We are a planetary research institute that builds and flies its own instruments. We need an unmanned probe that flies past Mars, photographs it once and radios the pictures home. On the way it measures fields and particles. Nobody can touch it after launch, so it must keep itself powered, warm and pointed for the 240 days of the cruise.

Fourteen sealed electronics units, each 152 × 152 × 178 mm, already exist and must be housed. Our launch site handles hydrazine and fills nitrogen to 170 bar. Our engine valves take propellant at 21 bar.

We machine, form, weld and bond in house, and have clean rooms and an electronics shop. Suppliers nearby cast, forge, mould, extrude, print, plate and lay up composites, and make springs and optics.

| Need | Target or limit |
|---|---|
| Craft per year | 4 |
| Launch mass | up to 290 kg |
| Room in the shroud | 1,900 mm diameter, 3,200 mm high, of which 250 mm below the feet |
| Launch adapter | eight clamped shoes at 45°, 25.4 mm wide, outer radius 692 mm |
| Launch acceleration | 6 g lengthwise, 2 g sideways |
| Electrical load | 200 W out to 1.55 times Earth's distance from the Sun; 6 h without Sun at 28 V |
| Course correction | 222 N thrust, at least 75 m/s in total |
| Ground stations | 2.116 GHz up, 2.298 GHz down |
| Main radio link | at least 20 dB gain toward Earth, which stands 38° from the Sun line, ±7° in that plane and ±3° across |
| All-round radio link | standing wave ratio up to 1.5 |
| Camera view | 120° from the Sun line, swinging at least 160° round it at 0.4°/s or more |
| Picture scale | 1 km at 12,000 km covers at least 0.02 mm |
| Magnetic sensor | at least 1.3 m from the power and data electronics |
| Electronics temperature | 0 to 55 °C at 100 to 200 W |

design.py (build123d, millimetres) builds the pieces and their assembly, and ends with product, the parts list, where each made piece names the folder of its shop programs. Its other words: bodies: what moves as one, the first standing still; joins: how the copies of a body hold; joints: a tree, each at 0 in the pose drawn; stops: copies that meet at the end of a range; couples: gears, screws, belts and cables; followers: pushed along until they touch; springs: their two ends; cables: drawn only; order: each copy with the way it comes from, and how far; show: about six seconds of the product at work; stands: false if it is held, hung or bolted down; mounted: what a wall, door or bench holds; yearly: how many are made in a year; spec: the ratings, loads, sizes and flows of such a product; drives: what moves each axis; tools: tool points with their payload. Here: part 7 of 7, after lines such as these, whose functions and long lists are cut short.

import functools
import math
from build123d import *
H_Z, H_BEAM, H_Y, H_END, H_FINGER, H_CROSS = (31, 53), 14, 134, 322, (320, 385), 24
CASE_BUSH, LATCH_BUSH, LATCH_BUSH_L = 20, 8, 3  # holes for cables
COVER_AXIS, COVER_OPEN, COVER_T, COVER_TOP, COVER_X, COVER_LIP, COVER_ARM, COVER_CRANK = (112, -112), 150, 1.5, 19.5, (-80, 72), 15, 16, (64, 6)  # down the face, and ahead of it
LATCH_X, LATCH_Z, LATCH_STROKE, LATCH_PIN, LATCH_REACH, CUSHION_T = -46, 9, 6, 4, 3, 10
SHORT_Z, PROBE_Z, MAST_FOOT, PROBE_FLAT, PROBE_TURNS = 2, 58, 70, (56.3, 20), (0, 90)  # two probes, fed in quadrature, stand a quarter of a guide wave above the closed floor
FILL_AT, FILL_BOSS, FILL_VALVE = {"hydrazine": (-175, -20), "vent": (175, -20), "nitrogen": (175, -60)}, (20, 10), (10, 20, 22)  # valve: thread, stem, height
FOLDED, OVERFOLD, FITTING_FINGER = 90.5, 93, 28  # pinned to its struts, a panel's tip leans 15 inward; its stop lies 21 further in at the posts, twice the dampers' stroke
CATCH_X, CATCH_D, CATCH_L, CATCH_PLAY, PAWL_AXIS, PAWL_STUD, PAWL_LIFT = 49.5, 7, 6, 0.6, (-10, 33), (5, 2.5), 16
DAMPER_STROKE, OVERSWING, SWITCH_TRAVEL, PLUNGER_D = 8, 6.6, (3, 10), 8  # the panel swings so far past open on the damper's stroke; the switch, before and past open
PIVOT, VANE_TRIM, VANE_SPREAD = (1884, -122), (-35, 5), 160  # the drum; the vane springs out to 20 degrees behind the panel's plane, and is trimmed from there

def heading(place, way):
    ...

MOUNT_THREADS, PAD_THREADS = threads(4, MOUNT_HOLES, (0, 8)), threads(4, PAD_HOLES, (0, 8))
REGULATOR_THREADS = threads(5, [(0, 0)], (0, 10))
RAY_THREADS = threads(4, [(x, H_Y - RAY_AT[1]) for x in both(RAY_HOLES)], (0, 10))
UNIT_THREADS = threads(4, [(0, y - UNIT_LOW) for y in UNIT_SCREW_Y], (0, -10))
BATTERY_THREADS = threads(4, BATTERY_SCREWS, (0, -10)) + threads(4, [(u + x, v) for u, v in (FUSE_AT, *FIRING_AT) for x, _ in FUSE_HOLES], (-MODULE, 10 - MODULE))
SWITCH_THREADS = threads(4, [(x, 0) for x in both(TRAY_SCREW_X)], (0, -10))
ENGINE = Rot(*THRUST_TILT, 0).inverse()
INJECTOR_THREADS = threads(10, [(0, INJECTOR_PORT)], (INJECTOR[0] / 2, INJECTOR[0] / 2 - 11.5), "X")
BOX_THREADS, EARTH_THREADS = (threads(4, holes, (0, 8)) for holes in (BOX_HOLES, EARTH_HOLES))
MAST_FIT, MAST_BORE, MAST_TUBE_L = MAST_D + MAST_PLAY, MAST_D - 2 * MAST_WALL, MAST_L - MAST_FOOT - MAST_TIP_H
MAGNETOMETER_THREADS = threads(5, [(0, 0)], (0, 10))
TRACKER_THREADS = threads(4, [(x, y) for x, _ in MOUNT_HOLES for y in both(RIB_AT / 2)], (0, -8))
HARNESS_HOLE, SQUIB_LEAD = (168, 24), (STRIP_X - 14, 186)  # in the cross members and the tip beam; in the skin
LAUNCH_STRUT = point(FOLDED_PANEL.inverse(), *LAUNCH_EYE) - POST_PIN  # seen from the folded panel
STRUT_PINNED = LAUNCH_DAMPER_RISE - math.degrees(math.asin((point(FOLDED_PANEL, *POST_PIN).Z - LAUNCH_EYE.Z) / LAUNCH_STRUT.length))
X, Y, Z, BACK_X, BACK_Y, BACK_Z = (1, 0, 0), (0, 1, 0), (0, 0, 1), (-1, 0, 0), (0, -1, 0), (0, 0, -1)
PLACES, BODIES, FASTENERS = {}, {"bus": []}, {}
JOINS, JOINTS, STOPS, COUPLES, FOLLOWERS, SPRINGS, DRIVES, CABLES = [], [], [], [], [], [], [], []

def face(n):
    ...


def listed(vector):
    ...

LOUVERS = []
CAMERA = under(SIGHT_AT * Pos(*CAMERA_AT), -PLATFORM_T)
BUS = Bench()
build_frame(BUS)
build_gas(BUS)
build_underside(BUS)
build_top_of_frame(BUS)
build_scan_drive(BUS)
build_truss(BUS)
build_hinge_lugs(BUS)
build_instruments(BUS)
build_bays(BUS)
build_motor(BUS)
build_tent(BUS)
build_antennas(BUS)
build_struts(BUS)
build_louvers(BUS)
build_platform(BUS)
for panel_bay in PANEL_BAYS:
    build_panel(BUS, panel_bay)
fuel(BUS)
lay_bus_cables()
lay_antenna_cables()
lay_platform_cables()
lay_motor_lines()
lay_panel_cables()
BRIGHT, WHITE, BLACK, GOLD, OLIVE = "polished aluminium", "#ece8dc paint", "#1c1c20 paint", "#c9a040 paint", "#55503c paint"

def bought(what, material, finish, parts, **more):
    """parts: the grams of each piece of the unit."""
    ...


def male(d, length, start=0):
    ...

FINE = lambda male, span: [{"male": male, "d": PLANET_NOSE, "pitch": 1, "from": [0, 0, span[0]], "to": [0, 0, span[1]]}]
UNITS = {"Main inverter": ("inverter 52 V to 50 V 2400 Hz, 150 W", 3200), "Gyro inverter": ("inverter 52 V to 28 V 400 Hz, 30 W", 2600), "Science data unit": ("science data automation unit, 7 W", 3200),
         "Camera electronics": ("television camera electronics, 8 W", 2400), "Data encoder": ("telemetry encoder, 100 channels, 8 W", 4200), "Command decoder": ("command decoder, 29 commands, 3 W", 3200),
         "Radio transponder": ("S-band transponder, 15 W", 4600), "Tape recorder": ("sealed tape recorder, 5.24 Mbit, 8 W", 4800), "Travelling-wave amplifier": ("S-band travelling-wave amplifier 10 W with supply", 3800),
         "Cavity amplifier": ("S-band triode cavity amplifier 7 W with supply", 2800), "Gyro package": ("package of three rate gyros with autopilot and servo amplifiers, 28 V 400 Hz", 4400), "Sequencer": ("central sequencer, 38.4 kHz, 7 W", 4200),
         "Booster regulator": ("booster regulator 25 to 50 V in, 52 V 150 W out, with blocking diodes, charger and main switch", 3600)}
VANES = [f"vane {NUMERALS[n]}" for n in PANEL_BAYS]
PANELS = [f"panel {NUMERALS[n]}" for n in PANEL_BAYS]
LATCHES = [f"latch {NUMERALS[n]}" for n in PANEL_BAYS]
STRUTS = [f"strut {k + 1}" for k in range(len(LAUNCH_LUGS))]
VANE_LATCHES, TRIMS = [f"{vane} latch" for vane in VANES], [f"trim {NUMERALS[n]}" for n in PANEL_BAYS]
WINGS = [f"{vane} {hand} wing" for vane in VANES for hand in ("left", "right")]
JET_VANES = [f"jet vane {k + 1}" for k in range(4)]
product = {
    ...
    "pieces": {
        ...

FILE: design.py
        **bought("clock spring 14 x 1.2, wound 60 degrees as fitted: 1 N m open, 2.6 folded", "spring steel", "blackened steel", {"Clock spring": 60}),
        **bought("clock spring 3 x 0.3 with pegs, wound 150 degrees as fitted: 9 N mm", "spring steel", "stainless steel", {"Hair spring": 3}),
        **bought("bimetal spiral spring, 20 wide, 90 degrees from 13 to 27 C", "steel", BLACK, {"Bimetal coil": 7}, flexible=True),
        **bought("PTFE flanged bush 4 x 6 x 3", "PTFE", "#f0f0ec plastic", {"Spindle bush": 0.1}),
        **bought("bimetal strip 21 x 20 x 0.9 with rim tab", "steel", "stainless steel", {"Bimetal spoke": 3.5}),
        **bought("tape spring hinge 0.06 x 720 with six cambered bands of 10, self-locking: 40 N mm opening, 400 locked", "spring steel", "stainless steel", {"Tape hinge": 10}, flexible=True),
        **bought("viscous cruise damper, 5 J in 8 mm, with return spring, and a latch pawl on a torsion spring (wire 0.5, 6 turns, wound 60 degrees: 10 N mm)", "stainless steel", "stainless steel",
                 {"Cruise damper": 74, "Cruise damper rod": 16, "Cruise damper pawl": 4, "Pawl spring": 0.2}),
        **bought("sealed plunger switch 28 V 1 A, 13 mm travel", "aluminium", "black paint", {"Panel switch": 25, "Panel switch plunger": 5}),
        **{name: bought(f"viscous launch damper strut, {LAUNCH_STRUT.length:.0f} between its ball eyes, centred by springs within 10 mm each way", material, finish, {name: grams})[name]
           for name, material, finish, grams in (("Launch damper", "aluminium", WHITE, 120), ("Launch damper head", "aluminium", "#3a2c28 paint", 62), ("Launch damper rod", "stainless steel", "stainless steel", 18))},
        **bought("viscous mast damper strut, long", "aluminium", WHITE, {"Long mast damper": 260}),
        **bought("viscous mast damper strut, short", "aluminium", WHITE, {"Short mast damper": 140}),
        **bought("pyrotechnic pin puller, M8, two bridgewires of 1 ohm, fired", "steel", "stainless steel", {"Pin puller": 30}, threads=male(8, 8)),
        **bought("pyrotechnic pin puller, M10, two bridgewires of 1 ohm, fired", "steel", "stainless steel", {"Platform lock": 90}, threads=male(10, H_Z[1] - H_Z[0])),
        **bought("solar cell section, 441 silicon cells 10 x 20 with cover glasses, 10 W", "glass", "#47444c plastic", {"Cell section": 150}),
        **bought("silver-zinc battery 28 V 43 Ah, 1200 Wh, with 20 A fuse and temperature sensor", "aluminium", OLIVE, {"Battery": 15000}, threads=BATTERY_THREADS),
        **{name: bought(what, "aluminium", GOLD, {name: grams}, threads=UNIT_THREADS)[name] for name, (what, grams) in UNITS.items()},
        **bought("sealed fuse block 28 V, twelve branches of 5 A", "aluminium", GOLD, {"Fuse block": 120}),
        **bought("capacitor-discharge firing unit 28 V: 10000 uF charged through 1 kohm, 18 outputs, each with a relay (10 A pulse) and 2.7 ohm", "aluminium", GOLD, {"Firing unit": 450}),
        **bought("S-band antenna switch: diplexer, latching circulators and quadrature hybrid, 6 ports, 10 W", "aluminium", GOLD, {"Antenna switch": 1900}, threads=SWITCH_THREADS),
        **bought("S-band probe launcher M8 with coaxial socket, 10 W", "brass", "brass", {"Probe launcher": 20}, threads=male(8, PROBE_FLAT[0] - MAST_BORE / 2)),
        **bought("D-subminiature connector 25 ways, 5 A, socket with slide lock and keyed plug with lock posts", "brass", "brass", {"Module connector": 40}),
        **bought("umbilical socket, 61 ways, 7.5 A", "aluminium", WHITE, {"Umbilical socket": 150}),
        **bought("cold gas solenoid valve 28 V 0.1 A with sealing ring and swivel nozzle, 0.1 N", "steel", "stainless steel", {"Jet valve": 110}, threads=male(6, 6)),
        **bought("cold gas solenoid valve 28 V 0.1 A with sealing ring and long swivel nozzle, 0.1 N", "steel", "#d8d0a8 paint", {"Long jet valve": 135}, threads=male(6, 6)),
        **bought("cold gas solenoid valve 28 V 0.1 A with sealing ring and twin swivel nozzle, 0.1 N", "steel", "#3a2c28 paint", {"Forked jet valve": 140}, threads=male(6, 6)),
        **bought("in-line gas filter 10 micron, M10, for 4 mm tube, with sealing ring", "stainless steel", "stainless steel", {"Gas filter": 45}, threads=male(10, 10)),
        **bought("sealed round connector, 6 ways, 5 A, on an M6 stud, with keyed plug", "aluminium", GOLD, {"Jet plug": 14}, threads=male(6, 6)),
        **bought("pressure plug M8 x 8 with sealant", "stainless steel", "stainless steel", {"Pressure plug": 2.5}, threads=male(8, 8)),
        **bought("nitrogen regulator, 170 bar to 1 bar, with filter and a capped fill valve on a stem", "steel", "stainless steel", {"Gas regulator": 450}, threads=REGULATOR_THREADS),
        **bought("straight tube fitting M10, 4 mm, with sealing ring", "stainless steel", "stainless steel", {"Line fitting": 18}, threads=male(10, 10)),
        **bought("adjustable elbow tube fitting M10, 4 mm, with sealing ring", "stainless steel", "stainless steel", {"Elbow fitting": 28}, threads=male(10, 10)),
        **bought("nitrogen bottle 1.8 l, 200 bar, with regulator to 21 bar, fill port and pyrotechnic valves", "titanium", "titanium", {"Pressurant bottle": 2300}),  # 1.3 l would empty the tank
        **bought("fill and drain valve M10 with cap, for 4 mm tube, 200 bar", "stainless steel", "stainless steel", {"Fill valve": 40}, threads=male(FILL_VALVE[0], FILL_VALVE[1] - 1)),
        **bought("butyl rubber bladder, 10 l, 0.8 mm wall, with beaded neck", "rubber", "black rubber", {"Propellant bladder": 200}, flexible=True),
        **bought("anhydrous hydrazine, 10 l, liquid", "liquid", "clear", {"Hydrazine": 10000}),
        **{name: bought(f"nylon cable bush for a {hole} mm hole", "nylon", "#ece8dc plastic", {name: grams})[name]
           for name, hole, grams in (("Harness bush", HARNESS_HOLE[1], 0.6), ("Case bush", CASE_BUSH, 0.6), ("Lead bush", LATCH_BUSH, 0.2))},
        **bought("O-ring 36 x 2.5, EPDM", "rubber", "black rubber", {"Tank seal": 0.7}),
        **bought("hydrazine catalyst pack, 48 mm", "ceramic", "grey ceramic", {"Catalyst bed": 110}),
        **bought("injector with fill port and pyrotechnic start and stop valves, 222 N", "stainless steel", "stainless steel", {"Injector valve": 300}, threads=INJECTOR_THREADS),
        **bought("S-band crossed dipoles with balun, 10 W", "brass", WHITE, {"Feed dipoles": 25}),
        **bought("vidicon camera tube, 1 inch, electrostatic, with signal lead", "glass", "clear", {"Vidicon": 70}),
        **bought("orange-red glass filter 14 x 3", "glass", "#d04010 plastic", {"Red filter": 1}),
        **bought("blue-green glass filter 14 x 3", "glass", "#10a090 plastic", {"Green filter": 1}),
        **bought("wide-angle planet sensor, 50 degrees", "aluminium", GOLD, {"Wide-angle planet sensor": 260}, threads=FINE(True, (0, -11))),
        **bought("narrow-angle planet sensor, 1.5 degrees", "aluminium", GOLD, {"Narrow-angle planet gate": 240}, threads=FINE(True, (0, -11))),
        **bought("panel nut M30 x 1", "brass", "brass", {"Sensor nut": 15}, threads=FINE(False, (0, 5))),
        **bought("Canopus star tracker with image dissector, 2 W", "aluminium", WHITE, {"Canopus tracker": 2500}, threads=TRACKER_THREADS, inside=BLACK),
        **bought("primary Sun sensor", "aluminium", "#3a3430 paint", {"Sun sensor": 80}),
        **bought("secondary Sun sensor", "aluminium", BLACK, {"Secondary Sun sensor": 70}, threads=MOUNT_THREADS),
        **bought("separation switch 28 V 5 A", "aluminium", BLACK, {"Separation switch": 80}, threads=MOUNT_THREADS),
        **bought("Earth detector with hood", "aluminium", WHITE, {"Earth detector": 420}, threads=EARTH_THREADS, inside=BLACK),
        **bought("safe and arm box with shorting plug for all bridgewires, 28 V, 10 A pulse", "aluminium", WHITE, {"Arming box": 180}, threads=BOX_THREADS),
        **bought("helium magnetometer sensor", "aluminium", WHITE, {"Magnetometer": 570}, threads=MAGNETOMETER_THREADS),
        **bought("ion chamber with Geiger tube", "steel", "#3c3a3c paint", {"Ion chamber": 1200}, threads=REGULATOR_THREADS),
        **bought("solar plasma probe", "aluminium", WHITE, {"Plasma probe": 1100}, threads=PAD_THREADS, inside=BLACK),
        **bought("trapped radiation detector", "aluminium", BLACK, {"Trapped radiation detector": 1000}, threads=PAD_THREADS),
        **bought("cosmic dust detector", "aluminium", "#a4acb8 paint", {"Dust detector": 600}),
        **bought("cosmic ray telescope", "aluminium", GOLD, {"Cosmic ray telescope": 1200}, threads=RAY_THREADS),
    },
    "bodies": BODIES,
    "joins": JOINS,
    "joints": JOINTS,
    "stops": STOPS,
    "couples": COUPLES,
    "followers": FOLLOWERS,
    "springs": SPRINGS,
    "drives": DRIVES,
    "tools": [{"on": "Platform-1", "at": listed(CAMERA.position), "payload_kg": 0}],

    # Rails. Raw bus 25 to 50 V, 13 A: four panels (160 W each) and the battery (28 V, 43 Ah, 20 A fuse), through the panel cables and the upper ring harness to bay VIII.
    #   52 V, 2.9 A: either booster regulator (bay VIII). 50 V 2400 Hz, 3 A: main inverter (bay I), to every bay. 28 V 400 Hz, 1 A: gyro inverter (bay I).
    #   28 V, 6 A: the battery, through the fuse block on its back, which gives each bay and each firing unit a branch fused at 5 A, for the boards (each has a fuse too), valves,
    #   solenoids and stepping motors. Harness wire is 0.6 mm2 (7.5 A) and the contacts bear 5 A; the raw bus and the lead to the fuse block are trebled.
    # Scan motor (0.11 A, 400 Hz rail) and its potentiometer: science data unit in bay III; bay harness, upper ring harness, two 4 mm leads.
    # Shutter solenoid (0.5 A), cover latch (0.3 A): a driver board in bay III. Vidicon, planet sensors: camera electronics. 8 mm cable down the scan shaft.
    # Vane motors (four phases of 0.15 A each) and jet valves (0.1 A): 28 of the 40 driver board outputs in bay VII; 7 mm panel cables and their branches.
    # Jet vane actuators (0.2 A) and their potentiometers, Earth detector: gyro package in bay VII; 8 mm cable to bay II. Sun sensors, Canopus tracker: the same; 3 mm leads.
    # Vane potentiometers, panel switches: data encoder in bay IV. Magnetometer, ion chamber, probes: science data unit; 3 and 4 mm leads.
    # Radio: the transponder drives both amplifiers, and these and the receiver reach either antenna through the antenna switch in bay VI; 5 mm coax.
    # The driver boards in bays IV to VI switch the telemetry commutator's decks, the recorder's modes, and the amplifiers and circulators. The counter boards divide
    #   the sequencer's 38.4 kHz into the bit, word and frame rates and the delays of their bay.
    # Pin pullers of panels and vanes, platform lock, motor valves: each has two bridgewires, one on either firing unit (bay VIII). A unit charges at 28 mA once the separation switch has let go,
    #   and driver boards in bay I close its relays, two at a time: 6.7 A in a bridgewire, over 5 A for 6 ms. A squib that stays shorted only empties the capacitor until
    #   its relay opens. The firing lines pass the arming box outside bay II, whose plug keeps them shorted until just before launch.
    # There are no brakes, fans or stop button: on the ground the main switch is worked through the umbilical socket.
    "cables": CABLES,
    "order": BUS.steps,
    "show": [
        {"move": {**dict.fromkeys(LATCHES, PAWL_LIFT), **dict.fromkeys(STRUTS, round(STRUT_PINNED, 2))}, "seconds": 0.3},
        {"move": dict.fromkeys(PANELS, FOLDED), "seconds": 0.8},
        {"move": dict.fromkeys(PANELS, FOLDED - 10), "seconds": 0.2},
        {"move": {**dict.fromkeys(PANELS, -OVERSWING / 2), **dict.fromkeys(STRUTS, 0), **dict.fromkeys(VANE_LATCHES, LATCH_STROKE)}, "seconds": 0.8},
        {"move": {**dict.fromkeys(PANELS, 0), "cover latch": LATCH_STROKE}, "seconds": 0.2},
        {"move": {**dict.fromkeys(LATCHES, 0), **dict.fromkeys(VANES, VANE_SPREAD)}, "seconds": 0.9},
        {"move": {**dict.fromkeys(WINGS, 180), **dict.fromkeys(LOUVERS, 70), **dict.fromkeys(JET_VANES, 25), "science cover": COVER_OPEN}, "seconds": 1},
        {"move": {"scan": 80, "shutter": 180, **dict.fromkeys(JET_VANES, -25), **dict.fromkeys(TRIMS, -25)}, "seconds": 1},
        {"move": {"scan": -80, "shutter": 360, **dict.fromkeys(JET_VANES, 0), **dict.fromkeys(TRIMS, 0)}, "seconds": 1.2},
    ],
    "stands": False,
    "mounted": ["Upper ring-1", "Lower ring-1"],  # on the ground a hoist holds the bus by the M10 threads in its rings
    "spec": {"grams": 260680, "volts": 28, "watts": 200, "run_hours": 6,
             "loads": [{"in": "Bottle half-1", "bar": 170}, {"in": "Tank half-1", "bar": 21}, {"on": "Thrust chamber-1", "newtons": 222, "way": listed(heading(face(2) * ENGINE, BACK_Z))}]},
}
